We need the electronics that sit behind the operator panel of our recirculating chiller, the one that cools etch and deposition tools: a display and control circuit board assembly, about 2,000 a year. The operator must see set temperature, actual temperature, flow and any alarm together, in plain words, readable from 0.7 m. He needs seven keys with a firm click at 1 to 3 N, plus lamps for remote, run and alarm. Emergency-off, low level, overheat or wrong pressure must stop pump, compressor and heater even if the software has hung. A hung processor must stop them too, within 1 s. They stay off until a person resets them. The host tool expects a volt-free alarm contact.

The chiller fixes the fit. The panel is upright, 2 mm sheet. Behind it there's an outline of 150 x 100 mm, with M3 screws on 140 x 85 mm, 5 mm in from both short edges and from one long edge. Any stock spacer length is fine. Keep it under 95 mm deep from key tips to the back, plugs not counted, and no more than 25 mm past one long edge. The harnesses exist: 4.2 mm keyed plugs with 14, 6, 4 and 2 ways, 2.54 mm ribbon plugs with 26, 20 and 10 ways and strain reliefs, a six-way 3.81 mm valve plug, and two 2-way 3.96 mm side-entry plugs, 10.5 mm high when mated. One of those is the bench supply for testing the panel.

Supply is 24 V DC. Contactors and valves take 22 W through this assembly. If power fails, the logic must run another 0.5 s to save its data. Cabinet air is dry, 5 to 45 C. Technicians push up to 70 N on the 14-way plug, ideally with nothing backing it, and must change the fuse without tools. We have the usual electronics trade around us: board houses, assembly lines, distributors, cable makers, moulders, sheet-metal and machine shops, label printers.

**Design reasoning**

**What has to share 150 x 100 mm**

Three jobs compete for one outline: a face for the operator, a processor with its sensor inputs and drivers, and a chain that stops the machine without the processor. The outside load is 22 W. I allow 4 W for our own use, so the inlet carries 26 / 24 = 1.1 A. A 2 A slow fuse suits that.

One board is out. The stopping chain needs nine relays, and at 11 mm pitch they make a row 98 mm long. With the hold-up capacitor and the upright harness headers they cover about a third of one face, and many of their joints would end up beneath the display, out of reach.

Two boards, with the controller on the back of the operator's board, could be made to fit. But a four-line display covers 98 x 60 mm of the front, and once it is soldered on, nobody can probe or rework the joints beneath it. I accept that for a bought converter module, but not for the whole controller. So I use three boards: panel, controller and interlock, each 150 x 100 x 1.6 mm FR4, with 3.5 mm holes for the M3 screws.

**Joining the boards**

Ribbon jumpers between boards lose on height: the body of an upright latched ribbon header is 17 mm tall before its plug, and I want the lower gap at 11 mm. Pin headers and sockets join the boards directly and let the stack be exchanged as one unit. A 40-way pair links panel and controller; a 40-way and a 26-way pair link controller and interlock. Pins enter their sockets by 5 mm.

The lower gap is 11 mm because the bench plug on the panel board stands 10.5 mm high. It is made up of an 8.5 mm socket and a 2.5 mm header bar. The upper gap is 25 mm: a 9.5 mm socket plus 15.5 mm over the header's two bars. The tallest other part in it is the 18.6 mm valve header, which leaves 6.4 mm. From above, solder tails take 1.6 mm of that, and a steel bar under the interlock board's edge takes 5 mm, so it clears the valve header by 1.4 mm. In both gaps the header's bar bears on the socket, so the connectors agree with the 11 and 25 mm spacers. At the steel bar's two screws, a 20 mm spacer and the bar make up the 25 mm.

The controller is covered from both sides, so its valve and 10-way ribbon headers face out over the long edge. The other harness headers stand on the interlock board, open to the technician; only the bench inlet is on the panel board.

**The operator's face**

A stock 20 x 4 character module gives the four lines. Its characters are 4.75 mm high; at one part in 200 they read from 0.95 m. On an upright panel the 98 mm module fits across the 100 mm width, with the keys below it.

The module's face stands 4 + 1.6 + 7.6 = 13.2 mm off the panel board. With the 2 mm sheet against it, a key must be taller than 15.2 mm to show at all. Short keys would need separate plungers, so I take 17 mm long-stem dome keys, which stand up to 1.8 mm proud; with stock 14 mm spacers behind the sheet it is 17 - 14 - 2 = 1 mm. They click at 1.6 N after 0.25 mm. The lamps sit on 8 mm spacers and reach 16.6 mm.

Four turned brass posts carry the display. Screws and nuts would make it removable, but its 16 pins are soldered anyway, so the posts are soldered too.

**Stopping without software**

Relay 1, a two-pole type, is the master. Level, overheat and pressure switches each hold one changeover relay (4, 8 and 9), and relay 1 holds itself in through their contacts. The emergency-off loop and watchdog relay 2 are in series with it. Relays 3, 5 and 6 switch the pump, compressor and heater contactors from that chain, and their own coils are fed from relay 1's holding line, so each contactor has two breaks. Relay 7 is the host's volt-free contact.

The watchdog needs steady pulses and is set to drop 0.5 s after they stop, whether the line sticks high or low. Only the reset key or a remote button can pull relay 1 back in; the processor has no path to it.

**Half a second without supply**

A linear regulator from 24 V to 5 V would turn 19 of every 24 W into heat, and it would waste the stored charge the same way. A switching module that runs down to 9 V makes a capacitor practical.

I use 10,000 uF at 35 V, charged through 22 ohms, which limits the current to 24 / 22 = 1.1 A. At 20% under its rating, and falling from 23 V to 14 V, it gives 0.5 x 0.008 x (23² - 14²) = 1.3 J. The logic and the resistor's loss should take about 2 W, so it lasts roughly 0.65 s.

The can measures 25 x 50 mm. Standing up it would bring the stack to 107.8 mm, over the 95 mm limit, so it lies down. Its 37 g should not hang on two 1 mm leads, so a cable tie holds it through two 3.5 mm holes in the board.

**Plugs and fuse**

The ribbon headers have long eject levers whose hooks reach over the plug's strain relief and open by 30 degrees. The fuse sits in a holder with a cover that grips its glass. Pulling the cover by its overhanging ends brings the fuse out, with no tool.

**Making it**

Panel and interlock boards carry mostly leaded parts, so two copper layers and wave soldering suit them; the parts fitted from the second side, and the tied capacitor, are soldered selectively. The controller carries fine surface-mount chips and gets four layers, reflow, then selective soldering for its connectors. The posts are turned from brass rod, the steel bar is laser-cut from 5 mm sheet and coated with epoxy powder to insulate it, and the label is die-cut polyester. Everything else is a catalogue part, and its maker's pin pattern sets the drilling. At 2,000 a year, about 40 a week, this is ordinary batch work for the shops around us.

The order matters in four places:
- The posts go in loose, the display is laid on them, and only then are both ends soldered, so the holes need not match perfectly.
- The capacitor is tied down before its leads are soldered, so tightening does not strain the joints.
- The stacking headers go in from below and are soldered last, on the upper face, in a jig.
- The steel bar is glued under the interlock board only after that, because it would keep the solder wave from the joints beside it.

Then the boards plug together, the fuse and cover go in, and the label goes on. Every interlock is tripped in turn before shipping.

**Check against the brief**

- Outline and screw pattern: met, 150 x 100 mm with holes on 140 x 85 mm, 5 mm in from both short edges and one long edge.
- Depth under 95 mm: met. 17 + 1.6 + 11 + 1.6 + 25 + 1.6 + 27 = 84.8 mm, to the tips of the shut ribbon levers.
- Overhang under 25 mm: met, 19 mm at the 10-way header's levers.
- Harness plugs: met, each has its header; the tightest is the bench plug, with 0.5 mm between it and the controller board.
- Text at 0.7 m, seven keys at 1 to 3 N, three lamps: met.
- Stop on emergency-off, level, overheat or pressure, or within 1 s of a hung processor, and stay off until reset: missed for the emergency-off. The watchdog is designed for 0.5 s; all to be tested. The relays have no guided contacts, so I claim no safety category. An emergency-off needs one: before release, relay 1 must become two relays in series with guided contacts, which block the reset if either has welded, and the whole chain has to be worked out to ISO 13849-1. Such relays are larger, so the interlock board needs a new layout too.
- Host alarm contact: met by relay 7.
- 22 W of outside load: met, 1.1 A on a 2 A fuse and 5 A relay contacts.
- Logic for 0.5 s: to be tested; the estimate is 0.65 s.
- 5 to 45 C: to be tested in a closed cabinet.
- Fuse without tools: met.
- 70 N on the 14-way plug, unbacked: to be tested, with the steel bar. The 14-way header sits 53.6 mm along a 140 mm span. As a beam of the board's full width (I = 100 x 1.6³ / 12 = 34 mm⁴, E = 20 GPa) the board alone would bend 70 x 53.6² x 86.4² / (3 x 20,000 x 34 x 140) = about 5 mm, and the load is near an edge, which makes it worse. The four given screws leave no support nearby. I keep the 1.6 mm board that the stock solder tails suit, and the steel bar stiffens this edge between its two screws. It is 5 mm thick and, beside the solder tails, 6 mm wide (I = 6 x 5³ / 12 = 62.5 mm⁴, E = 200 GPa), so it bends 70 x 53.6² x 86.4² / (3 x 200,000 x 62.5 x 140) = 0.29 mm. The header's middle lies 4.4 mm inside the bar. A strip of board 31 mm wide (I = 10.6 mm⁴), from the bar to the stacking headers 86.9 mm away, adds 70 x 4.4² x 82.5² / (3 x 20,000 x 10.6 x 86.9) = 0.17 mm. Together that is about 0.5 mm. The bar's stress is 70 x 53.6 x 86.4 / 140 / 25 = 93 MPa, against a yield of about 235 MPa for mild steel. It isn't shown yet that the solder joints stand this bending, push after push: before release, the strain beside them has to be measured at 70 N and compared with what the parts there allow.

One more trade-off: as a loose spare, the stack is held together only by contact friction, so it travels in a fitted tray of antistatic foam.

The model does not yet include the two guided relays: it still has the single relay 1.

design.py (build123d, millimetres) builds the pieces and their assembly, and ends with product, the parts list, where each made piece names the folder of its shop programs. Its other words: bodies: what moves as one, the first standing still; joins: how the copies of a body hold; joints: a tree, each at 0 in the pose drawn; flexible: thin and springy; stops: copies that meet at the end of a range; order: each copy with the way it comes from, and how far; show: about six seconds of the product at work; stands: false if it is held, hung or bolted down; mounted: what a wall, door or bench holds; part_of: the larger machine; in_place: wound, tied or threaded where it sits; yearly: how many are made in a year; spec: the ratings, loads, sizes and flows of such a product.

FILE: design.py
"""Thermo chiller display assembly: panel, controller and interlock boards, plugged together and lying face down."""
from math import cos, radians, sin, tan

from build123d import *


# Boards; places on a board count from its near left corner
BOARD_L, BOARD_W, PCB = 150, 100, 1.6
MOUNT_D, MOUNTS = 3.5, [(x, y) for x in (5, 145) for y in (10, 95)]  # M3 clearance, for the chiller's spacers
P, PIN, PIN_HOLE, TAIL = 2.54, 0.64, 1.0, 3.2  # IEC 60603-13 grid and square pin; its hole; length of solder tails
GRIP = 0.04  # interference of contacts, clips and cover
LEG_Z = 2.4  # where legs leave a small part
KEY_H, PANEL_GAP, STACK_GAP = 17, 11, 25  # boards parallel, on stock connectors and spacers that leave the side plug room
PANEL_Z = KEY_H
CONTROLLER_Z = PANEL_Z + PCB + PANEL_GAP
INTERLOCK_Z = CONTROLLER_Z + PCB + STACK_GAP

# Board-to-board connectors
BAR_H, BAR_W, SOCKET_H, SOCKET_W, SOCKET_END = 2.5, 5, 9.5, 5.6, 3.3
ENTRY = 5  # length of pin inside a socket
STACK_40_AT, STACK_26_AT = (104.6, 6.1), (35.2, 6.1)
PANEL_LINK_AT = (106, 73)

# Ribbon headers, IEC 60603-13; lengths count outward from the last pin
RIBBON_W, RIBBON_H, RIBBON_END, RIBBON_RIB = 8.4, 13.6, 11, 0.5
PLUG_W, PLUG_END, PLUG_FLOOR = 6.4, 3.8, 5.9
PIVOT_X, PIVOT_Z, PIVOT_D, LEVER_W, LEVER_SWING = 5.7, 9.1, 1, 4.2, 30
HOOK_H = 15.5  # over the floor: long latches, for a socket with its strain relief
TOE_L, TOE_T = 3.7, 1.3  # the toe of a shut lever lies flush in the floor
FOOT_X, FOOT_HOLE, FOOT_H, TOWER_H, CHANNEL_H = 8.9, 2.6, 6.4, 17, 4.5
RIBBON_26_AT, RIBBON_20_AT, RIBBON_10_AT, SPARE_RIBBON_AT = (32, 46.1), (32.3, 20.9), (65, 91.3), (121.7, 89.4)
ANGLED_SETBACK = 0.7  # from the middle of the angled header's holes to its base

# Power headers
CELL_P, CELL, CELL_PIN, CELL_ROWS, KEYED_H = 4.2, 3.7, 1.14, 5.5, 12.8  # 4.2 mm keyed series
CELL_DEPTH, KEYED_RIM, LUG_W = 10, 0.6, 3.4
KEYED_14_AT, KEYED_6_AT, KEYED_4_AT, KEYED_2_AT = (58.6, 88.6), (91.8, 88.8), (139.3, 21.8), (139.3, 44.5)
SIDE_P, SIDE_PIN_Z, SIDE_REACH, SIDE_H = 3.96, 4.7, 14.9, 8.5  # JST VH, side entry; 10.5 high with its plug
WAFER_Y, WAFER_T, TONGUE_W, TONGUE_L, TONGUE_T = 5.6, 3.4, 5.4, 9.6, 1.3
SIDE_AT, PANEL_SIDE_AT = (132.6, 34.1), (135, 23.5)
VALVE_SIZE, VALVE_P, VALVE_AT, VALVE_OFFSET = (21.2, 20, 18.6), 3.81, (21.6, 92), 5.8
VALVE_PIN_Z = (13.1, 5.5)  # heights of the two rows

# Interlock board
TWO_POLE_SIZE, POWER_SIZE, SIGNAL_SIZE = (10.8, 19.8, 11), (9.8, 19.8, 10), (9.8, 20, 8.4)
RELAY_X, RELAY_Y, RELAY_P = 8.2, 66, 11
POWER_RELAYS, SIGNAL_RELAYS = (2, 3, 5, 6, 7), (4, 8, 9)  # relays and small parts are fitted as the board is made
HOLDER_SIZE, HOLDER_WALL, HOLDER_AT, COVER_T, EAR_W = (26.4, 9.4, 17), 0.8, (23.8, 87.4), 1.5, 5.2
FUSE_D, FUSE_L, FUSE_CAP, FUSE_Z, HOLDER_FLOOR = 5.2, 20, 5, 8, 3  # IEC 60127 cartridge
GLASS_D, CRADLE_T, CRADLE_BARB = 4.8, 1.4, 0.3  # the cover carries the fuse by its glass
CAN_D, CAN_L, CAN_LEADS, CAN_LEAD_D, CAN_BEND, SLEEVE_T = 25, 50, 12.5, 1, 4.8, 0.2
CAN_AT = (118, 69.4)  # midway between the lead holes
TIE_W, TIE_T, TIE_Y, TIE_SPAN, TIE_HOLE, TIE_LEAN = 2.5, 1, 28, 16.6, 3.5, 25
DIP_SIZE, DIP_AT, DIP_TRAVEL, SLIDER = (6.4, 6.2, 3), (6, 32.6), 1.2, (1.4, 1.2, 1.8)
OPTO_SIZE, OPTO_AT = (9.7, 6.4, 3.6), (68.3, 46.4)
CERAMIC_SIZE, CERAMIC_LIFT, CERAMICS_AT = (3.6, 2.4, 3.4), 1.4, {"C1": (97.8, 34.2), "C3": (97.8, 39.5), "C2": (97.8, 44.8)}
TOOLING_HOLE, TOOLING_AT = 1.6, (103.6, 27.6)
EDGE_BAR_SIZE, EDGE_BAR_RELIEF = (148, 8, 5), (130, 2)  # under the far edge, on its two screws; relieved beside the solder tails
LABEL_SIZE, LABEL_R, LABEL_T, LABEL_AT = (12, 36), 1.5, 0.1, (138.8, 69.4)

# Panel board
LCD_SIZE, LCD_HOLES, LCD_HOLE_D, LCD_AT = (98, 60), (93, 55), 3, (43.6, 50)  # standard 2004 character module
FRAME_SIZE, FRAME_T, FRAME_LIP = (96.8, 39.5, 7.6), 0.5, 2.5
GUIDE_W, GUIDE_H = 32, 4  # the light guide, between the two contact strips
CHIP_W, CHIP_H, CHIP_P, CHIPS_AT = 14, 2.2, 0.8, [(34, -11), (34, 11)]
WINDOW, CHARACTER, CHARACTER_P = (77, 25.2), (2.95, 4.75), (3.55, 5.35)
POST_D, POST_H, POST_CHAMFER = 3, 4, 0.4
POST_PIN_D, POST_PIN_L, POST_HOLE = 1.6, 3.2, 1.8  # the end in the panel board
POST_STUD_D, POST_STUD_L, POST_FLANGE_D, POST_FLANGE_T = 2.6, 2.4, 4, 0.5  # the end in the display
KEY_W, KEY_BODY_H, STEM_D, STEM_TIP_D, KEY_TRAVEL = 6, 3.5, 3.5, 2.9, 0.25
KEYS_AT = [(90, 12), (112, 12), (134, 12), (124, 34), (137, 34), (121, 63), (134, 63)]
LAMP_D, LAMP_H, LAMP_SPACER = 5, 8.6, 8
LAMPS_AT = [(82 + 13 * i, 60) for i in range(3)]  # remote, run, alarm
CONVERTER_SIZE, CONVERTER_AT = (39, 27, 1.8), (51, 35.5)

UP = (Align.CENTER, Align.CENTER, Align.MIN)
DOWN = (Align.CENTER, Align.CENTER, Align.MAX)
CUT = Mode.SUBTRACT


def span(ways):
    return (ways / 2 - 1) * P


def keyed_size(ways):
    return ways / 2 * CELL_P + 2 * KEYED_RIM, 2 * CELL_P + 2 * KEYED_RIM


# Pin patterns about each part's origin, in the order of the pin numbers
def grid_pins(ways):
    return [(span(ways) / 2 - i // 2 * P, P / 2 - i % 2 * P) for i in range(ways)]


def keyed_pins(ways, rows=CELL_ROWS):
    return [(((ways / 2 - 1) / 2 - i) * CELL_P, y) for y in (-rows / 2, rows / 2) for i in range(ways // 2)]


def pairs(apart, *ys):
    return [(x, y) for y in ys for x in (-apart / 2, apart / 2)]


TWO_POLE_PINS = pairs(-3 * P, -3.5 * P, 0.5 * P, 3.5 * P)  # the coils are polarised: plus first, near right
POWER_PINS = TWO_POLE_PINS[:2] + TWO_POLE_PINS[2::2]
SIGNAL_PINS = pairs(-3 * P, -3.5 * P, -0.5 * P, 1.5 * P, 3.5 * P)
HOLDER_PINS, CAN_PINS, LAMP_PINS = pairs(15, 0), pairs(CAN_LEADS, 0), pairs(P, 0)
DIP_PINS, KEY_PINS = pairs(3 * P, -P / 2, P / 2), pairs(6.5, -2.25, 2.25)
OPTO_PINS, CERAMIC_PINS = pairs(3 * P, 1.5 * P, 0.5 * P, -0.5 * P, -1.5 * P), pairs(2 * P, 0)
SIDE_PINS = [(0, -SIDE_P / 2), (0, SIDE_P / 2)]
VALVE_PINS = [(i * VALVE_P, y) for y in (-VALVE_P / 2, VALVE_P / 2) for i in (-1, 0, 1)]
CONVERTER_PINS = pairs(14 * P, -4 * P, 4 * P)
LCD_HEADER_AT = (-20, LCD_HOLES[1] / 2)  # where the standard module has it
LCD_PINS = [(LCD_HEADER_AT[0] + (i - 7.5) * P, LCD_HEADER_AT[1]) for i in range(16)]
LCD_POSTS = pairs(LCD_HOLES[0], -LCD_HOLES[1] / 2, LCD_HOLES[1] / 2)


# Seats of the parts, on top of their board or under it
def top(at, turn=0):
    return Pos(*at, PCB) * Rot(Z=turn)


def under(at, turn=0):
    return Pos(*at) * Rot(Z=turn) * Rot(Y=180)


RELAY = {k: top((RELAY_X + (k - 1) * RELAY_P, RELAY_Y)) for k in range(1, 10)}
KEYED = {14: top(KEYED_14_AT), 6: top(KEYED_6_AT), 4: top(KEYED_4_AT, -90), 2: top(KEYED_2_AT, -90)}
RIBBON = {26: top(RIBBON_26_AT), 20: top(RIBBON_20_AT), 10: top(RIBBON_10_AT)}
STACK = {40: top(STACK_40_AT), 26: top(STACK_26_AT)}
HOLDER, CAN, DIP, SIDE, TIE = top(HOLDER_AT), top(CAN_AT), top(DIP_AT), top(SIDE_AT), top((CAN_AT[0], TIE_Y))
OPTO, CERAMICS = top(OPTO_AT, 90), {ref: top(at) for ref, at in CERAMICS_AT.items()}
VALVE, PANEL_LINK, PANEL_SIDE, CONVERTER = top(VALVE_AT), top(PANEL_LINK_AT), top(PANEL_SIDE_AT), top(CONVERTER_AT)
LCD, KEYS, LAMPS = under(LCD_AT, 90), [under(at, 90) for at in KEYS_AT], [under(at) for at in LAMPS_AT]


def spots(seat, pins):
    return [tuple((seat * Pos(pin)).position)[:2] for pin in pins]


# Drill tables: reference -> (drill, places)
STACK_HOLES = {"CN1": (PIN_HOLE, spots(STACK[40], grid_pins(40))), "CN2": (PIN_HOLE, spots(STACK[26], grid_pins(26)))}
LINK_HOLES = {"CN5": (PIN_HOLE, spots(PANEL_LINK, grid_pins(40)))}
INTERLOCK_HOLES = {
    "H1": (MOUNT_D, MOUNTS), **STACK_HOLES,
    "H2": (TIE_HOLE, spots(TIE, pairs(TIE_SPAN, 0))),
    "H3": (FOOT_HOLE, spots(top(SPARE_RIBBON_AT), pairs(span(10) + 2 * FOOT_X, 0))), "H4": (TOOLING_HOLE, [TOOLING_AT]),
    "H5": (FOOT_HOLE, [at for n in (26, 20) for at in spots(RIBBON[n], pairs(span(n) + 2 * FOOT_X, 0))]),
    "K1": (PIN_HOLE, spots(RELAY[1], TWO_POLE_PINS)),
    **{f"K{k}": (PIN_HOLE, spots(RELAY[k], POWER_PINS)) for k in POWER_RELAYS},
    **{f"K{k}": (PIN_HOLE, spots(RELAY[k], SIGNAL_PINS)) for k in SIGNAL_RELAYS},
    **{ref: (1.4, spots(KEYED[n], keyed_pins(n))) for ref, n in (("CN3", 14), ("CN7", 6), ("CN11", 4), ("CN12", 2))},
    **{ref: (PIN_HOLE, spots(RIBBON[n], grid_pins(n))) for ref, n in (("CN4", 26), ("CN6", 20))},
    "CN13": (1.7, spots(SIDE, SIDE_PINS)), "F1": (1.4, spots(HOLDER, HOLDER_PINS)),
    "C6": (1.3, spots(CAN, CAN_PINS)), "SW1": (0.8, spots(DIP, DIP_PINS)), "U2": (0.8, spots(OPTO, OPTO_PINS)),
    **{ref: (0.8, spots(seat, CERAMIC_PINS)) for ref, seat in CERAMICS.items()}}
CONTROLLER_HOLES = {
    "H1": (MOUNT_D, MOUNTS), **STACK_HOLES, **LINK_HOLES,
    "H2": (FOOT_HOLE, spots(RIBBON[10], pairs(span(10) + 2 * PIVOT_X, ANGLED_SETBACK + FOOT_H / 2))),
    "CN3": (1.4, spots(VALVE, VALVE_PINS)),
    "CN4": (PIN_HOLE, spots(RIBBON[10], grid_pins(10)[::-1]))}  # keyway up: pin 1 comes down in the row furthest from the mouth
PANEL_HOLES = {
    "H1": (MOUNT_D, MOUNTS), **LINK_HOLES,
    "MP1": (POST_HOLE, spots(LCD, LCD_POSTS)), "CN2": (PIN_HOLE, spots(LCD, LCD_PINS)),
    "CN1": (1.7, spots(PANEL_SIDE, SIDE_PINS)), "PS1": (1.3, spots(CONVERTER, CONVERTER_PINS)),
    **{f"SW{k}": (PIN_HOLE, spots(seat, KEY_PINS)) for k, seat in enumerate(KEYS, 1)},
    **{f"D{k}": (0.9, spots(seat, LAMP_PINS)) for k, seat in enumerate(LAMPS, 1)}}


def bare_board(holes):
    with BuildPart() as board:
        with BuildSketch():
            Rectangle(BOARD_L, BOARD_W, align=Align.MIN)
            for drill, places in holes.values():
                with Locations(*places):
                    Circle(drill / 2, mode=CUT)
        extrude(amount=PCB)
    return board.part


def make_interlock_board():
    return bare_board(INTERLOCK_HOLES)


def make_controller_board():
    return bare_board(CONTROLLER_HOLES)


def make_panel_board():
    return bare_board(PANEL_HOLES)


def make_display_post():
    with BuildPart() as post:
        Cylinder(POST_PIN_D / 2, POST_PIN_L, align=DOWN)
        Cylinder(POST_D / 2, POST_H, align=UP)
        with Locations((0, 0, POST_H)):
            Cylinder(POST_FLANGE_D / 2, POST_FLANGE_T, align=DOWN)
            Cylinder(POST_STUD_D / 2, POST_STUD_L, align=UP)
        rims = post.edges().group_by(Axis.Z)
        chamfer(rims[0] + rims[-1], POST_CHAMFER)
    return post.part


def make_edge_bar():
    length, width, thickness = EDGE_BAR_SIZE
    with BuildPart() as bar:
        with BuildSketch():
            Rectangle(length, width)
            with Locations((0, -width / 2)):
                Rectangle(*EDGE_BAR_RELIEF, align=(Align.CENTER, Align.MIN), mode=CUT)
            with Locations(*[(x - BOARD_L / 2, 0) for x, _ in MOUNTS[1::2]]):
                Circle(MOUNT_D / 2, mode=CUT)
        extrude(amount=-thickness)
    return bar.part


def make_label():
    with BuildPart() as label:
        with BuildSketch():
            RectangleRounded(*LABEL_SIZE, LABEL_R)
        extrude(amount=LABEL_T)
    return label.part


def make_square_pins(pins, height, side=PIN):
    with BuildPart() as row:
        with Locations(*[(x, y, -TAIL) for x, y in pins]):
            Box(side, side, TAIL + height, align=UP)
    return row.part


def make_header_bars(ways, *levels, rows=2):
    columns, width = ways // rows, rows * BAR_W / 2
    with BuildPart() as bars:
        with BuildSketch(*[Plane.XY.offset(z) for z in levels]):
            Rectangle(columns * P, width)
            with GridLocations(P, width, columns - 1, 2):
                Rectangle(0.4, 0.4, rotation=45, mode=CUT)  # where the strip snaps
            with GridLocations(P, P, columns, rows):
                Rectangle(PIN, PIN, mode=CUT)
        extrude(amount=BAR_H)
    return bars.part


def make_socket(ways, height):
    with BuildPart() as socket:
        Box(span(ways) + 2 * SOCKET_END, SOCKET_W, height, align=UP)
        mouth = socket.faces().sort_by(Axis.Z)[-1]
        chamfer(mouth.edges().filter_by(Axis.Y), 0.7, 2, reference=mouth)
        with Locations(*grid_pins(ways)):
            Box(1.2, 1, height, align=UP, mode=CUT)
        with GridLocations((span(ways) - 3 * P) / (ways // 8 - 1), SOCKET_W, ways // 8, 2):
            Box(4.4, 2.2, 2.6, align=UP, mode=CUT)  # wash-out windows
    return socket.part


def make_socket_contacts(ways, height):
    with BuildPart() as contacts:  # forks that grip the pins
        with Locations(*grid_pins(ways)):
            Box(0.6, 0.3, TAIL, align=DOWN)
            Box(1.2, 0.3, height - 1, align=UP)
            with Locations((0, 0, 1)):
                Box(PIN - GRIP, 0.3, height, align=UP, mode=CUT)
    return contacts.part


def make_ribbon_header(ways, channel=2):
    s = span(ways) / 2
    stop, sill = s + PIVOT_X + 2.3, PLUG_FLOOR - TOE_T
    with BuildPart() as header:
        with BuildSketch(Plane.XZ):
            Polygon((0, 0), (s + RIBBON_END, 0), (s + RIBBON_END, FOOT_H), (s + 6.8, TOWER_H), (s + 4.3, TOWER_H),
                    (s + 2.4, RIBBON_H), (0, RIBBON_H), align=None)
        extrude(amount=RIBBON_W / 2, both=True)
        with Locations((s + PIVOT_X, 0)):
            Box(2.4, RIBBON_W + RIBBON_RIB, TOWER_H - 0.6, align=UP)
            Box(4, RIBBON_W + 2 * RIBBON_RIB, FOOT_H, align=UP)
        with BuildSketch(Plane.XZ):  # the slot's floor stops the shut lever, its slope the open one
            Polygon((s + 1, sill), (stop, sill), (stop, PIVOT_Z + 1),
                    (stop + 8 * tan(radians(LEVER_SWING)), PIVOT_Z + 9), (s + 1, PIVOT_Z + 9), align=None)
        extrude(amount=LEVER_W / 2 + 0.1, both=True, mode=CUT)
        with BuildSketch(Plane.XZ):
            with Locations((s + PIVOT_X, FOOT_H / 2)):
                Circle(FOOT_HOLE / 2)
            with Locations((s + PIVOT_X, PIVOT_Z)):
                Circle(PIVOT_D / 2)
        extrude(amount=RIBBON_W, both=True, mode=CUT)
        with Locations((s + PIVOT_X, 0, PIVOT_Z)):
            Cylinder(PIVOT_D / 2, RIBBON_W, rotation=(90, 0, 0))
        with Locations((s + FOOT_X, 0)):
            Hole(FOOT_HOLE / 2)
        mirror(about=Plane.YZ)
        with Locations((0, 0, PLUG_FLOOR)):
            Box(2 * (s + PLUG_END), PLUG_W, RIBBON_H, align=UP, mode=CUT)
            with Locations((0, RIBBON_W / 2)):
                Box(4.2, 3, RIBBON_H, align=UP, mode=CUT)  # keyway
        with Locations((0, -RIBBON_W / 2, CHANNEL_H)):
            Box(1, RIBBON_RIB, RIBBON_H - CHANNEL_H, align=UP)
        with Locations(*grid_pins(ways)):
            Box(PIN, PIN, PLUG_FLOOR, align=UP, mode=CUT)
        with Locations(*[(x, -RIBBON_W / 2) for x, _ in grid_pins(ways)[::2]]):
            Box(2, 2 * channel, CHANNEL_H, align=UP, mode=CUT)  # channels for angled tails
    return header.part


def make_eject_lever():
    floor, face, slope = PLUG_FLOOR - PIVOT_Z, PLUG_END - PIVOT_X, 43
    sill, hook = floor - TOE_T, floor + HOOK_H
    with BuildPart() as lever:
        with BuildSketch(Plane.XZ):  # under the pivot the inner face falls back, to swing clear of the socket
            Polygon((-TOE_L, floor), (-TOE_L, floor - 0.6), (-2, sill), (0, sill), (1.5, -3), (1.5, 4), (0.7, 7), (0.7, 11.4),
                    (2.6, 17.1), (1.1, 17.9), (-4.2, 13), (-4.2, hook), (face, hook), (face, 0), (-0.6, floor), align=None)
            Circle(PIVOT_D / 2 + 0.03, mode=CUT)
            with Locations(Location((-1.5, 15.5), slope)), GridLocations(0.8, 0, 8, 1):
                Rectangle(0.4, 0.4, rotation=45, mode=CUT)  # thumb grip
        extrude(amount=LEVER_W / 2, both=True)
    return lever.part


def lever_seats(ways):
    return [Rot(Z=turn) * Pos(span(ways) / 2 + PIVOT_X, 0, PIVOT_Z) for turn in (0, 180)]


def make_angled_pins(pins, heights, tip, side):
    """Square pins that rise from their holes and bend over toward +y, as far as tip."""
    with BuildPart() as row:
        for (x, y), z in zip(pins, heights):
            with BuildLine():
                FilletPolyline((x, y, -TAIL), (x, y, z), (x, tip, z), radius=1.5 * side)
            with BuildSketch(Plane.XY.offset(-TAIL)), Locations((x, y)):
                Rectangle(side, side)
            sweep()
    return row.part


def make_keyed_header(ways):
    length, width = keyed_size(ways)
    with BuildPart() as header:
        with BuildSketch():
            RectangleRounded(length, width, 0.4)
            with Locations((length / 2, -CELL_P / 2)):
                Circle(0.5)  # marks pin 1
        extrude(amount=KEYED_H)
        for i, at in enumerate(keyed_pins(ways, CELL_P)):
            row, column = divmod(i, ways // 2)
            with BuildSketch(Plane.XY.offset(KEYED_H)) as cell:
                with Locations(at):
                    Rectangle(CELL, CELL)
                if (column % 4 in (1, 2)) != row:
                    chamfer(cell.vertices().group_by(Axis.Y)[0], 0.9)
            extrude(amount=-CELL_DEPTH, mode=CUT)
        with BuildSketch(Plane.YZ), Locations((width / 2, KEYED_H)):
            Polygon((0, -1), (0, -4.4), (1.4, -4.4), (1.4, -3.4), align=None)  # latch lug
        extrude(amount=LUG_W / 2, both=True)
        add(make_keyed_pins(ways), mode=CUT)
    return header.part


def make_keyed_pins(ways):
    with BuildPart() as pins:
        with Locations(*[(x, y, 1) for x, y in keyed_pins(ways, CELL_P)]):
            Box(CELL_PIN, CELL_PIN, 9, align=UP)
        chamfer(pins.edges().group_by(Axis.Z)[-1], 0.35)
        add(make_square_pins(keyed_pins(ways), 2, 0.9))
    return pins.part


def make_side_header():
    with BuildPart() as header:
        with Locations((0, WAFER_Y)):
            Box(2 * SIDE_P, WAFER_T, SIDE_H - TONGUE_T, align=UP)
        with BuildSketch(Plane.YZ), Locations((WAFER_Y - WAFER_T / 2, SIDE_H)):
            Polygon((0, 0), (0, -TONGUE_T), (TONGUE_L - 0.7, -TONGUE_T), (TONGUE_L, -0.6), (7.8, 0.4), (7.4, 0.4), (7.4, 0), align=None)  # locking tongue
        extrude(amount=TONGUE_W / 2, both=True)
        add(make_side_pins(), mode=CUT)
    return header.part


def make_side_pins():
    return make_angled_pins(pairs(SIDE_P, 0), 2 * [SIDE_PIN_Z], SIDE_REACH, CELL_PIN)


def make_valve_header():
    width, depth, height = VALVE_SIZE
    with BuildPart() as header:
        with Locations((0, VALVE_OFFSET, height / 2)):
            Box(width, depth, height)
            chamfer(header.edges().filter_by(Axis.Y).group_by(Axis.Z)[-1], 0.6)
            with Locations((0, depth / 2)):
                Box(width - 7, 22, height - 3, mode=CUT)  # the plug's room
            with Locations((0, -depth / 2, -1.5)):
                Box(width - 9, 14, height, mode=CUT)
            with Locations((0, 0, 4.5)), GridLocations(width - 3.6, 0, 2, 1):
                Box(1.2, depth, 5.5, mode=CUT)  # latch slots
        add(make_valve_pins(), mode=CUT)
    return header.part


def make_valve_pins():
    return make_angled_pins(VALVE_PINS, [z for z in VALVE_PIN_Z for _ in range(3)], 13, 0.9)


def make_fuse_holder():
    length, width, height = HOLDER_SIZE
    with BuildPart() as holder:
        Box(length, width, height, align=UP)
        fillet(holder.edges().filter_by(Axis.Z), 0.5)
        with Locations((0, 0, HOLDER_FLOOR)):
            Box(length - 2 * HOLDER_WALL, width - 2 * HOLDER_WALL, height, align=UP, mode=CUT)
        with Locations((0, 0, height)):
            Box(length, EAR_W + 0.2, COVER_T, align=DOWN, mode=CUT)
        with Locations((0, 0, height + 0.5)):
            Cylinder(1.8, width, rotation=(90, 0, 0), mode=CUT)  # nail notches
        add(make_fuse_clips(), mode=CUT)
    return holder.part


def make_fuse_clips():
    with BuildPart() as clips:
        with BuildSketch(*[Plane.YZ.offset(x) for x, _ in HOLDER_PINS]), Locations((0, FUSE_Z)):
            Circle(FUSE_D / 2 + 0.4)
            Circle((FUSE_D - GRIP) / 2, mode=CUT)
            Rectangle(FUSE_D - 0.8, FUSE_D, align=(Align.CENTER, Align.MIN), mode=CUT)
        extrude(amount=2, both=True)
        add(make_square_pins(HOLDER_PINS, FUSE_Z - FUSE_D / 2 - 0.1, 0.8))
    return clips.part


def make_fuse_cover():
    length, width = HOLDER_SIZE[0] - 2 * HOLDER_WALL - 0.1, HOLDER_SIZE[1] - 2 * HOLDER_WALL + GRIP
    drop = HOLDER_SIZE[2] - FUSE_Z
    with BuildPart() as cover:
        Box(length, width, 5, align=DOWN)  # the skirt sticks in the holder
        with Locations((0, 0, -COVER_T)):
            Box(length - 1.6, width - 1.6, 5, align=DOWN, mode=CUT)
        with BuildSketch():
            RectangleRounded(HOLDER_SIZE[0] + 2, EAR_W, 0.8)
        extrude(amount=-COVER_T)
        with BuildSketch(Plane.YZ), Locations((0, -drop)):  # the cradle takes the fuse from the side and lifts it from below
            Circle(GLASS_D / 2 + CRADLE_T)
            Rectangle(GLASS_D, drop, align=(Align.CENTER, Align.MIN))
            Circle(GLASS_D / 2, mode=CUT)
            Rectangle(width, GLASS_D - 2 * CRADLE_BARB, align=(Align.MAX, Align.CENTER), mode=CUT)
        extrude(amount=FUSE_L / 2 - FUSE_CAP - 0.2, both=True)
        with BuildSketch():
            SlotOverall(6, 2.4)  # the fuse is seen through it
        extrude(amount=-drop, mode=CUT)
        with Locations((3.9, 0), (-11.4, 0)):
            Box(0.2, width, 0.3, mode=CUT)
    return cover.part


def make_fuse_tube():
    with BuildPart() as tube:
        Cylinder(GLASS_D / 2, FUSE_L - 2 * FUSE_CAP, rotation=(0, 90, 0))
    return tube.part


def make_fuse_caps():
    with BuildPart() as caps:
        with GridLocations(FUSE_L - FUSE_CAP, 0, 2, 1):
            Cylinder(FUSE_D / 2, FUSE_CAP, rotation=(0, 90, 0))
    return caps.part


def can_shape(inset):
    """The lying capacitor's outside with its sealing bead, made smaller all round by inset."""
    with BuildPart() as can:
        with BuildSketch(Plane.XY.offset(CAN_D / 2)) as half:
            with Locations((0, -CAN_BEND - CAN_L / 2)):
                Rectangle(CAN_D / 2 - inset, CAN_L - 2 * inset, align=(Align.MIN, Align.CENTER))
            fillet(half.vertices().group_by(Axis.X)[-1], 1.5 - inset)
            with Locations((CAN_D / 2 + 2, -CAN_BEND - 4.5)):
                Circle(2.5 + inset, mode=CUT)
        revolve(axis=Axis((0, 0, CAN_D / 2), (0, 1, 0)))
    return can.part


def make_capacitor_sleeve():
    with BuildPart() as sleeve:
        add(can_shape(0))
        add(can_shape(SLEEVE_T), mode=CUT)
        with Locations((0, 0, CAN_D / 2)):
            Cylinder(CAN_D / 2 - 2.4, 3 * CAN_L, rotation=(90, 0, 0), mode=CUT)
    return sleeve.part


def make_capacitor():
    with BuildPart() as can:
        add(can_shape(SLEEVE_T))
        with BuildSketch(Plane.XZ.offset(CAN_BEND + CAN_L)), Locations((0, CAN_D / 2)):
            Rectangle(16, 0.5)  # scored vent
            Rectangle(0.5, 16)
        extrude(amount=-2 * SLEEVE_T, mode=CUT)
        for x, _ in CAN_PINS:
            with BuildLine():
                FilletPolyline((x, 0, -TAIL), (x, 0, CAN_D / 2), (x, -CAN_BEND - 1, CAN_D / 2), radius=2)
            with BuildSketch(Plane.XY.offset(-TAIL)), Locations((x, 0)):
                Circle(CAN_LEAD_D / 2)
            sweep()
    return can.part


def make_cable_tie():
    r, lean = CAN_D / 2, radians(TIE_LEAN)
    x, z = r * cos(lean), r - r * sin(lean)  # where the strap leaves the can
    foot = x - z * tan(lean)
    with BuildPart() as tie:
        with BuildSketch(Plane.XZ):
            with BuildLine():
                Polyline((-x, z), (-foot, 0), (-foot + 0.7, -PCB), (foot - 0.7, -PCB), (foot, 0), (x, z))
                ThreePointArc((x, z), (0, CAN_D), (-x, z))
            inside = make_face()
            offset(amount=TIE_T)
            add(inside, mode=CUT)
            with Locations((0, r)), PolarLocations(r + TIE_T, 45, 2, 180):
                Rectangle(0.3, 0.3, rotation=45, mode=CUT)  # ratchet teeth
        extrude(amount=TIE_W / 2, both=True)
        with Locations((1, 0, -PCB)):
            Box(4.5, 4.7, 4.5, align=DOWN)
        fillet(tie.edges().group_by(Axis.Z)[0], 0.8)
    return tie.part


def make_option_switch():
    with BuildPart() as switch:
        Box(*DIP_SIZE, align=UP)
        with Locations((0, 0, DIP_SIZE[2])), GridLocations(0, P, 1, 2):
            Box(SLIDER[0] + DIP_TRAVEL, SLIDER[1] + 0.1, SLIDER[2] / 2, align=DOWN, mode=CUT)
    return switch.part


def make_legs(body, pins, shoulder=1.2):
    """Legs that leave a body at its sides and bend down into their holes."""
    with BuildPart() as legs:
        for x, y in pins:
            with Locations((x, y, LEG_Z)):
                Box(0.3, 0.5, LEG_Z + TAIL, align=DOWN)
            with Locations((x / 2, y, LEG_Z)):
                Box(abs(x) + 0.3, shoulder, 0.3, align=DOWN)
        add(body, mode=CUT)
    return legs.part


def make_optocoupler():
    with BuildPart() as coupler:
        with Locations((0, 0, LEG_Z)):
            Box(*OPTO_SIZE, rotation=(0, 0, 90))
        chamfer(coupler.edges().group_by(Axis.Z)[-1], 0.3)
        with Locations((-2, 3.6, LEG_Z + OPTO_SIZE[2] / 2)):
            Hole(0.5, 0.1)  # marks pin 1
    return coupler.part


def make_ceramic_capacitor():
    with BuildPart() as capacitor:
        with Locations((0, 0, CERAMIC_LIFT)):
            Box(*CERAMIC_SIZE, align=UP)
        fillet(capacitor.edges(), 1)
    return capacitor.part


def make_option_slider():
    with BuildPart() as slider:
        Box(*SLIDER)
        chamfer(slider.edges().group_by(Axis.Z)[-1], 0.15)
    return slider.part


def make_display_board():
    with BuildPart() as board:
        Box(*LCD_SIZE, PCB, align=DOWN)
        with Locations(*LCD_POSTS):
            Hole(LCD_HOLE_D / 2)
        with Locations(*LCD_PINS):
            Hole(PIN_HOLE / 2)
    return board.part


def make_display_frame():
    length, width, height = FRAME_SIZE
    with BuildPart() as frame:
        Box(length, width, height, align=UP)
        fillet(frame.edges().group_by(Axis.Z)[-1], FRAME_T)
        Box(length - 2 * FRAME_T, width - 2 * FRAME_T, height - FRAME_T, align=UP, mode=CUT)
        Box(length, width - 2 * FRAME_T, height - FRAME_LIP, align=UP, mode=CUT)  # the ends are open
        with GridLocations(0, width - 2 * FRAME_T - 1.8, 1, 2):
            Box(length, 1.8, height - FRAME_T, align=UP, mode=CUT)  # bend reliefs
        Box(*WINDOW, height, align=UP, mode=CUT)
    return frame.part


def make_display_screen():
    length, width, height = FRAME_SIZE
    with BuildPart() as screen:
        Box(length - 2 * FRAME_T, width - 2 * FRAME_T, height - FRAME_T, align=UP)  # glass, contact strips and light guide
        with Locations((0, 0, GUIDE_H)):
            Box(length, GUIDE_W, height - FRAME_LIP - GUIDE_H, align=UP, mode=CUT)
        with GridLocations(length, 0, 2, 1):
            Box(4 * FRAME_T, GUIDE_W, GUIDE_H, align=UP, mode=CUT)
        with Locations((0, 0, height - FRAME_T)), GridLocations(*CHARACTER_P, 20, 4):
            Box(*CHARACTER, 0.5)
    return screen.part


def make_display_chips():
    with BuildPart() as chips:
        with Locations(*[(x, y, -PCB) for x, y in CHIPS_AT]):
            Box(CHIP_W, CHIP_W, CHIP_H, align=DOWN)
            with PolarLocations(CHIP_W / 2, 4), GridLocations(0, CHIP_P, 1, 16):
                Box(2.4, CHIP_P / 2, CHIP_H / 2, align=DOWN)  # leads
    return chips.part


def make_key():
    with BuildPart() as key:
        Box(KEY_W, KEY_W, KEY_BODY_H, align=UP)
        with Locations((0, 0, KEY_BODY_H)):
            Hole(STEM_D / 2 + 0.05, 1 + KEY_TRAVEL)
            with GridLocations(4.4, 4.4, 2, 2):
                Cylinder(0.45, 0.3, align=UP)
        with Locations(*[(x, y, 1.3) for x, y in KEY_PINS]):
            Box(0.3, 0.7, 1.3 + TAIL, align=DOWN)
        with Locations((0, 0, 1.3)), GridLocations(0, 2 * KEY_PINS[-1][1], 1, 2):
            Box(2 * KEY_PINS[-1][0], 0.7, 0.3, align=DOWN)
    return key.part


def make_key_stem():
    with BuildPart() as stem:
        with Locations((0, 0, KEY_BODY_H)):
            Cylinder(STEM_D / 2, 1, align=DOWN)
            Cone(STEM_D / 2, STEM_TIP_D / 2, KEY_H - KEY_BODY_H, align=UP)
    return stem.part


def make_lamp():
    with BuildPart() as lamp:
        with Locations((0, 0, LAMP_SPACER)):
            Cylinder(LAMP_D / 2 + 0.3, 1, align=UP)
            Cylinder(LAMP_D / 2, LAMP_H, align=UP)
        fillet(lamp.edges().group_by(Axis.Z)[-1], LAMP_D / 2 - 0.1)
    return lamp.part


def make_lamp_spacer():
    with BuildPart() as spacer:
        Cylinder(LAMP_D / 2, LAMP_SPACER, align=UP)
        add(make_lamp_leads(), mode=CUT)
    return spacer.part


def make_lamp_leads():
    return make_square_pins(LAMP_PINS, LAMP_SPACER, 0.5)


def make_converter():
    with BuildPart() as converter:
        Box(*CONVERTER_SIZE, align=UP)
        for x, y, size in [(-8.5, -5, (9, 9, 5)), (15, -7, (5, 6, 1.8)), (9, 6, (7, 6, 2.5))]:  # choke, diode, switcher
            with Locations((x, y, CONVERTER_SIZE[2])):
                Box(*size, align=UP)
        with Locations(*CONVERTER_PINS):
            Cylinder(0.5, TAIL, align=DOWN)
    return converter.part


def make_converter_capacitors():
    with BuildPart() as capacitors:
        for x, y, length in [(-15, -10, 3.2), (-1, -10, 3.2), (8.5, -10, 4.5), (2, 0, 5.7), (-12, 7, 5.7)]:
            with Locations((x, y, CONVERTER_SIZE[2])):
                Box(length, 3.2, 2.4, align=UP)
    return capacitors.part


PANEL, CONTROLLER, INTERLOCK = Pos(Z=PANEL_Z), Pos(Z=CONTROLLER_Z), Pos(Z=INTERLOCK_Z)
HEADERS = {26: INTERLOCK * RIBBON[26], 20: INTERLOCK * RIBBON[20],
           10: CONTROLLER * RIBBON[10] * Pos(0, ANGLED_SETBACK, RIBBON_W / 2 + RIBBON_RIB) * Rot(Z=180) * Rot(X=90)}
LEVERS = {ways: [seat * at for at in lever_seats(ways)] for ways, seat in HEADERS.items()}
SLIDERS = [INTERLOCK * DIP * Pos(-DIP_TRAVEL / 2, y, DIP_SIZE[2]) for y in (-P / 2, P / 2)]
COVER = INTERLOCK * HOLDER * Pos(Z=HOLDER_SIZE[2])
DISPLAY = PANEL * LCD * Pos(Z=POST_H + PCB)

if __name__ == "__main__":
    post, key, stem, lever, slider = make_display_post(), make_key(), make_key_stem(), make_eject_lever(), make_option_slider()
    lamp, spacer, leads, side, side_pins = make_lamp(), make_lamp_spacer(), make_lamp_leads(), make_side_header(), make_side_pins()
    switch, coupler, ceramic = make_option_switch(), make_optocoupler(), make_ceramic_capacitor()
    sides = [INTERLOCK * SIDE * Rot(Z=-90), PANEL * PANEL_SIDE * Rot(Z=-90)]
    reach, low_socket = STACK_GAP - SOCKET_H, PANEL_GAP - BAR_H
    angled = make_angled_pins(grid_pins(10), [RIBBON_W / 2 + RIBBON_RIB - y for _, y in grid_pins(10)], ANGLED_SETBACK + RIBBON_H - 1, PIN)
    assembly = Compound(children=[
        PANEL * make_panel_board(),  # Panel board
        *[PANEL * LCD * Pos(at) * post for at in LCD_POSTS],  # Display post
        PANEL * LCD * Pos(LCD_HEADER_AT) * make_header_bars(len(LCD_PINS), 0, rows=1),  # Display header
        PANEL * LCD * make_square_pins(LCD_PINS, BAR_H + ENTRY),  # Display header pins
        DISPLAY * make_display_board(),  # Display board
        DISPLAY * make_display_frame(),  # Display frame
        DISPLAY * make_display_screen(),  # Display screen
        DISPLAY * make_display_chips(),  # Display chips
        *[PANEL * seat * key for seat in KEYS],  # Key
        *[PANEL * seat * stem for seat in KEYS],  # Key stem
        *[PANEL * seat * leads for seat in LAMPS[::2]],  # Orange lamp leads
        *[PANEL * seat * spacer for seat in LAMPS[::2]],  # Orange lamp spacer
        *[PANEL * seat * lamp for seat in LAMPS[::2]],  # Orange lamp
        PANEL * LAMPS[1] * leads,  # Green lamp leads
        PANEL * LAMPS[1] * spacer,  # Green lamp spacer
        PANEL * LAMPS[1] * lamp,  # Green lamp
        PANEL * CONVERTER * make_converter(),  # Converter
        PANEL * CONVERTER * make_converter_capacitors(),  # Converter capacitors
        PANEL * PANEL_LINK * make_socket(40, low_socket),  # Panel socket
        PANEL * PANEL_LINK * make_socket_contacts(40, low_socket),  # Panel socket contacts
        CONTROLLER * make_controller_board(),  # Controller board
        CONTROLLER * under(PANEL_LINK_AT) * make_header_bars(40, 0),  # Panel header
        CONTROLLER * under(PANEL_LINK_AT) * make_square_pins(grid_pins(40), BAR_H + ENTRY),  # Panel header pins
        CONTROLLER * STACK[40] * make_socket(40, SOCKET_H),  # Socket 40
        CONTROLLER * STACK[40] * make_socket_contacts(40, SOCKET_H),  # Socket 40 contacts
        CONTROLLER * STACK[26] * make_socket(26, SOCKET_H),  # Socket 26
        CONTROLLER * STACK[26] * make_socket_contacts(26, SOCKET_H),  # Socket 26 contacts
        CONTROLLER * VALVE * make_valve_header(),  # Valve header
        CONTROLLER * VALVE * make_valve_pins(),  # Valve header pins
        HEADERS[10] * make_ribbon_header(10, 3.5),  # Ribbon header 10
        CONTROLLER * RIBBON[10] * angled,  # Ribbon header 10 pins
        *[seat * lever for seat in LEVERS[10]],  # Ribbon header 10 lever
        INTERLOCK * make_interlock_board(),  # Interlock board
        INTERLOCK * Pos(BOARD_L / 2, MOUNTS[1][1]) * make_edge_bar(),  # Edge bar
        INTERLOCK * under(STACK_40_AT) * make_header_bars(40, 0, reach - BAR_H),  # Stacking header 40
        INTERLOCK * under(STACK_40_AT) * make_square_pins(grid_pins(40), reach + ENTRY),  # Stacking header 40 pins
        INTERLOCK * under(STACK_26_AT) * make_header_bars(26, 0, reach - BAR_H),  # Stacking header 26
        INTERLOCK * under(STACK_26_AT) * make_square_pins(grid_pins(26), reach + ENTRY),  # Stacking header 26 pins
        HEADERS[26] * make_ribbon_header(26),  # Ribbon header 26
        HEADERS[26] * make_square_pins(grid_pins(26), RIBBON_H - 1),  # Ribbon header 26 pins
        *[seat * lever for seat in LEVERS[26]],  # Ribbon header 26 lever
        HEADERS[20] * make_ribbon_header(20),  # Ribbon header 20
        HEADERS[20] * make_square_pins(grid_pins(20), RIBBON_H - 1),  # Ribbon header 20 pins
        *[seat * lever for seat in LEVERS[20]],  # Ribbon header 20 lever
        INTERLOCK * KEYED[14] * make_keyed_header(14),  # Keyed header 14
        INTERLOCK * KEYED[14] * make_keyed_pins(14),  # Keyed header 14 pins
        INTERLOCK * KEYED[6] * make_keyed_header(6),  # Keyed header 6
        INTERLOCK * KEYED[6] * make_keyed_pins(6),  # Keyed header 6 pins
        INTERLOCK * KEYED[4] * make_keyed_header(4),  # Keyed header 4
        INTERLOCK * KEYED[4] * make_keyed_pins(4),  # Keyed header 4 pins
        INTERLOCK * KEYED[2] * make_keyed_header(2),  # Keyed header 2
        INTERLOCK * KEYED[2] * make_keyed_pins(2),  # Keyed header 2 pins
        *[seat * side for seat in sides],  # Side header
        *[seat * side_pins for seat in sides],  # Side header pins
        INTERLOCK * HOLDER * make_fuse_holder(),  # Fuse holder
        INTERLOCK * HOLDER * make_fuse_clips(),  # Fuse holder clips
        COVER * make_fuse_cover(),  # Fuse cover
        INTERLOCK * HOLDER * Pos(Z=FUSE_Z) * make_fuse_tube(),  # Fuse
        INTERLOCK * HOLDER * Pos(Z=FUSE_Z) * make_fuse_caps(),  # Fuse caps
        INTERLOCK * CAN * make_capacitor(),  # Capacitor
        INTERLOCK * CAN * make_capacitor_sleeve(),  # Capacitor sleeve
        INTERLOCK * TIE * make_cable_tie(),  # Cable tie
        INTERLOCK * OPTO * coupler,  # Optocoupler
        INTERLOCK * OPTO * make_legs(coupler, OPTO_PINS),  # Optocoupler legs
        *[INTERLOCK * seat * ceramic for seat in CERAMICS.values()],  # Ceramic capacitor
        *[INTERLOCK * seat * make_legs(ceramic, CERAMIC_PINS, 0.5) for seat in CERAMICS.values()],  # Ceramic capacitor legs
        INTERLOCK * DIP * switch,  # Option switch
        INTERLOCK * DIP * make_legs(Box(*DIP_SIZE, align=UP), DIP_PINS),  # Option switch legs
        *[seat * slider for seat in SLIDERS],  # Option switch slider
        INTERLOCK * top(LABEL_AT) * make_label(),  # Label
    ])

BLACK, IVORY, ORANGE = ("PBT", "black plastic"), ("PA66", "#efe9d6 plastic"), ("POM", "orange plastic")
TIN, GOLD, BRONZE = ("brass", "tin"), ("brass", "gold"), ("phosphor bronze", "tin")
# Units that are soldered in, in the order of fitting: name -> (the board of each copy, as sold, {part: (material, finish, grams)});
# the first part carries the solder tails; a unit's separate pins, legs or contacts stand as one piece
UNITS = {
    "Key": (7 * ["Panel"], "tactile switch 6 x 6 x 17, through-hole, 1.6 N", {"": (*BLACK, 0.25), "stem": (*BLACK, 0.15)}),
    **{f"{colour.title()} lamp": (n * ["Panel"], f"{colour} LED lamp, 5 mm, 20 mA, on an 8 mm spacer",
                                  {"leads": (*TIN, 0.05), "spacer": (*BLACK, 0.15), "": ("epoxy", f"{colour}, lit", 0.2)})
       for colour, n in (("orange", 2), ("green", 1))},
    "Display header": (["Panel"], "pin header 1x16, 2.54 mm pitch, 5 mm pins", {"pins": (*TIN, 0.6), "": (*BLACK, 0.3)}),
    "Converter": (["Panel"], "open-frame DC-DC converter module, 9 to 36 V in, 5 V 1 A out",
                  {"": ("FR4", "black plastic", 6), "capacitors": ("ceramic", "#a39c88 plastic", 0.8)}),
    "Panel socket": (["Panel"], "pin socket 2x20, 2.54 mm pitch, 8.5 mm high", {"contacts": (*BRONZE, 0.7), "": (*BLACK, 2.9)}),
    "Panel header": (["Controller"], "pin header 2x20, 2.54 mm pitch, 5 mm pins", {"pins": (*TIN, 1.5), "": (*BLACK, 0.8)}),
    **{f"Socket {n}": (["Controller"], f"pin socket 2x{n // 2}, 2.54 mm pitch, 9.5 mm high",
                       {"contacts": (*BRONZE, n / 50), "": (*BLACK, n / 10)}) for n in STACK},
    "Valve header": (["Controller"], "angled power header 2x3, 3.81 mm pitch, 8 A", {"pins": (*TIN, 1), "": (*BLACK, 5)}),
    "Optocoupler": (["Interlock"], "dual optocoupler LTV-824, AC input, DIP-8", {"legs": (*TIN, 0.08), "": ("epoxy", IVORY[1], 0.4)}),
    "Ceramic capacitor": (3 * ["Interlock"], "dipped ceramic capacitor 100 nF 50 V",
                          {"legs": (*TIN, 0.015), "": ("epoxy", "#1c8fd0 plastic", 0.06)}),
    "Option switch": (["Interlock"], "DIP slide switch, 2 ways, 24 V 25 mA",
                      {"legs": (*TIN, 0.03), "": (*BLACK, 0.2), "slider": (*ORANGE, 0.01)}),
    "Side header": (["Interlock", "Panel"], "side-entry header 1x2, 3.96 mm pitch, 10 A", {"pins": (*TIN, 0.5), "": (*IVORY, 0.3)}),
    **{f"Keyed header {n}": (["Interlock"], f"keyed power header 2x{n // 2}, 4.2 mm pitch, upright, 9 A",
                             {"pins": (*TIN, n / 8), "": (*IVORY, n / 5)}) for n in KEYED},
    **{f"Ribbon header {n}": ([board], f"IDC ribbon header 2x{n // 2} with long eject levers, for a socket with strain relief, {way}",
                              {"pins": (*GOLD, n / 20), "": (*BLACK, 2 + n / 10), "lever": (*BLACK, 0.4)})
       for n, board, way in ((26, "Interlock", "upright"), (20, "Interlock", "upright"), (10, "Controller", "angled"))},
    "Fuse holder": (["Interlock"], "PCB fuse holder for 5 x 20, 6.3 A", {"clips": (*BRONZE, 0.5), "": (*IVORY, 1.8)}),
    "Capacitor": (["Interlock"], "electrolytic capacitor 10000 uF 35 V 85 C, 25 x 50",
                  {"": ("aluminium", "aluminium", 36), "sleeve": ("PET", "black plastic", 1)}),
    **{f"Stacking header {n}": (["Interlock"], f"stacking pin header 2x{n // 2}, 2.54 mm pitch, 15.5 mm over the bars",
                                {"pins": (*TIN, n / 12), "": (*BLACK, n / 25)}) for n in STACK}}
DISPLAY_PARTS = {"board": ("FR4", "green", 18), "frame": ("mild steel", "zinc steel", 14),
                 "screen": ("glass", "#e6ebe4, lit", 34), "chips": ("epoxy", "black plastic", 1)}


def bought(unit, sold_as, parts):
    return {f"{unit} {part}".strip(): {"bought": sold_as, "material": material, "finish": finish, "grams": grams,
                                       "flexible": part in ("contacts", "clips")}
            for part, (material, finish, grams) in parts.items()}


def fitted(board):
    """The copies of each unit on a board; levers and sliders come in twos."""
    return [[f"{unit} {part}".strip() + f"-{i}" for part in parts for i in ((1, 2) if part in ("lever", "slider") else (k,))]
            for unit, (boards, _, parts) in UNITS.items() for k, on in enumerate(boards, 1) if on == board]


def put(copies, way=1):
    return {"put": copies, "from": [0, 0, way], "travel": 35}


def fitting(board):
    below = ("Key-", "Orange", "Green", "Display", "Panel header", "Stacking")
    return [{"put": [f"{board} board-1"]}] + [put(unit, -1 if unit[0].startswith(below) else 1) for unit in fitted(board)]


def joint(name, kind, seat, axis, travel, **more):
    return {"name": name, "type": kind, "on": "stack", "moves": name, "at": seat.position, "axis": axis, "range": [0, travel], **more}


BOARDS, POSTS = ("Panel", "Controller", "Interlock"), [f"Display post-{k}" for k in range(1, 5)]
LATCHES = [(f"latch {n} {k}", f"Ribbon header {n} lever-{k}", f"Ribbon header {n}-1", seat)
           for n, seats in LEVERS.items() for k, seat in enumerate(seats, 1)]
product = {
    "name": "Thermo chiller display PCB assembly", "yearly": 2000, "part_of": "thermo chiller",
    "stands": False, "mounted": [f"{board} board-1" for board in BOARDS],  # by the chiller's M3 spacers, as long as the gaps, less the edge bar
    "pieces": {
        **{f"{board} board": {"folder": f"{board.lower()}_board", "material": "FR4", "finish": "green"} for board in BOARDS},
        "Display post": {"folder": "display_post", "material": "brass C360", "finish": "tin"},
        "Edge bar": {"folder": "edge_bar", "material": "mild steel", "finish": "black plastic"},  # epoxy powder, to insulate it
        "Label": {"folder": "label", "material": "PET", "finish": "white plastic"},
        **{name: piece for unit, (_, sold_as, parts) in UNITS.items() for name, piece in bought(unit, sold_as, parts).items()},
        **bought("Display", "character or graphic LCD module 2004, 20 x 4, 98 x 60, plated 3.0 holes on 93 x 55, 5 V", DISPLAY_PARTS),
        **bought("Fuse", "glass fuse 5 x 20, T2A 250 V", {"": ("glass", "clear", 0.3), "caps": ("brass", "nickel", 0.6)}),
        **bought("Fuse", "fuse-carrying cover of the PCB fuse holder", {"cover": (*IVORY, 0.8)}),  # sold with its holder, and taken off to fit the fuse
        "Cable tie": {"bought": "cable tie 2.5 x 160, nylon, 80 N", "material": "PA66", "finish": "natural white nylon",
                      "grams": 0.4, "flexible": True}},
    "bodies": {
        "stack": [], "cover": ["Fuse cover-1", "Fuse-1", "Fuse caps-1"], **{name: [lever] for name, lever, _, _ in LATCHES},
        **{f"key {k}": [f"Key stem-{k}"] for k in range(1, 8)}, **{f"option {k}": [f"Option switch slider-{k}"] for k in (1, 2)}},
    "joins": [
        *[[unit[0], f"{board} board-1", "solder"] for board in BOARDS for unit in fitted(board)],
        *[[post, board, "solder"] for post in POSTS for board in ("Panel board-1", "Display board-1")],
        ["Display header pins-1", "Display board-1", "solder"],
        *[[f"Socket {n} contacts-1", f"Stacking header {n} pins-1", "clamp"] for n in STACK],
        ["Panel socket contacts-1", "Panel header pins-1", "clamp"], ["Fuse-1", "Fuse cover-1", "snap"],
        ["Cable tie-1", "Capacitor sleeve-1", "tie"],  # a ratchet strap round the can and through the board
        ["Edge bar-1", "Interlock board-1", "glue"],  # in the chiller the screws clamp it too
        ["Label-1", "Interlock board-1", "glue"]],  # by its own adhesive back
    "joints": [  # undrawn inside the units: the keys' return domes, the levers' pivot friction, the sliders' detents
        *[joint(f"key {k}", "slide", PANEL * seat * Pos(Z=KEY_BODY_H), [0, 0, 1], KEY_TRAVEL) for k, seat in enumerate(KEYS, 1)],
        *[joint(name, "hinge", seat, seat.y_axis.direction, LEVER_SWING, holds_by=[lever, header]) for name, lever, header, seat in LATCHES],
        *[joint(f"option {k}", "slide", seat, [1, 0, 0], DIP_TRAVEL, holds_by=[f"Option switch slider-{k}", "Option switch-1"])
          for k, seat in enumerate(SLIDERS, 1)],
        joint("cover", "slide", COVER, [0, 0, 1], 15, loose=True, holds_by=["Fuse holder clips-1", "Fuse caps-1"])],
    "stops": [{"joint": name, "at": at, "between": [lever, header]} for name, lever, header, _ in LATCHES for at in (0, LEVER_SWING)],
    "order": [
        *fitting("Panel"), put(POSTS, -1), put([f"Display {part}-1" for part in DISPLAY_PARTS], -1),  # the posts are soldered with the display on
        {"group": "controller", "steps": fitting("Controller")}, put(["@controller"]),
        {"group": "interlock", "steps": [  # the capacitor is soldered only after its tie is tight
            *fitting("Interlock")[:-len(STACK)], {"put": ["Cable tie-1"], "in_place": "tied"}, *fitting("Interlock")[-len(STACK):],
            put(["Edge bar-1"], -1)]},
        put(["@interlock"]),
        {"group": "fuse", "steps": [{"put": ["Fuse cover-1"]}, {"put": ["Fuse-1", "Fuse caps-1"], "from": [0, -1, 0], "travel": 10}]},
        put(["@fuse"]), put(["Label-1"])],
    "show": [
        {"move": {"cover": 15, **{name: LEVER_SWING for name, *_ in LATCHES}}, "seconds": 1.2},
        {"move": {"cover": 0, "option 1": DIP_TRAVEL, **{name: 0 for name, *_ in LATCHES}}, "seconds": 1.2},
        {"light": True, "seconds": 2}, {"move": {"key 1": KEY_TRAVEL}, "seconds": 0.4}, {"move": {"key 1": 0}, "seconds": 0.4},
        {"move": {"key 4": KEY_TRAVEL}, "seconds": 0.4}, {"move": {"key 4": 0}, "seconds": 0.4}],
    # watts is its own draw; contactors and valves take about 22 W more through its fuse
    "spec": {"size": [BOARD_L, 119, 85], "grams": 385, "volts": 24, "watts": 4, "range_c": [5, 45], "celsius": [5, 45], "ambient": 45,
             "loads": [{"on": "Keyed header 14-1", "newtons": 70, "way": [0, 0, -1]}, {"on": "Ribbon header 26-1", "newtons": 50, "way": [0, 0, -1]}],
             "mates": [*[[f"{board} board-1", "holes 140 x 85"] for board in BOARDS],
                       *[[f"Ribbon header {n}-1", f"IDC 2x{n // 2}"] for n in RIBBON], *[[f"Side header-{k}", "JST VH 2"] for k in (1, 2)],
                       *[[f"Keyed header {n}-1", f"Mini-Fit 2x{n // 2}"] for n in KEYED], ["Fuse holder clips-1", "holder 5x20"]],
             "work": [{"drive": "key 1", "by": "finger", "out": "key 1", "travel": KEY_TRAVEL, "newtons": 1.6}]},
}
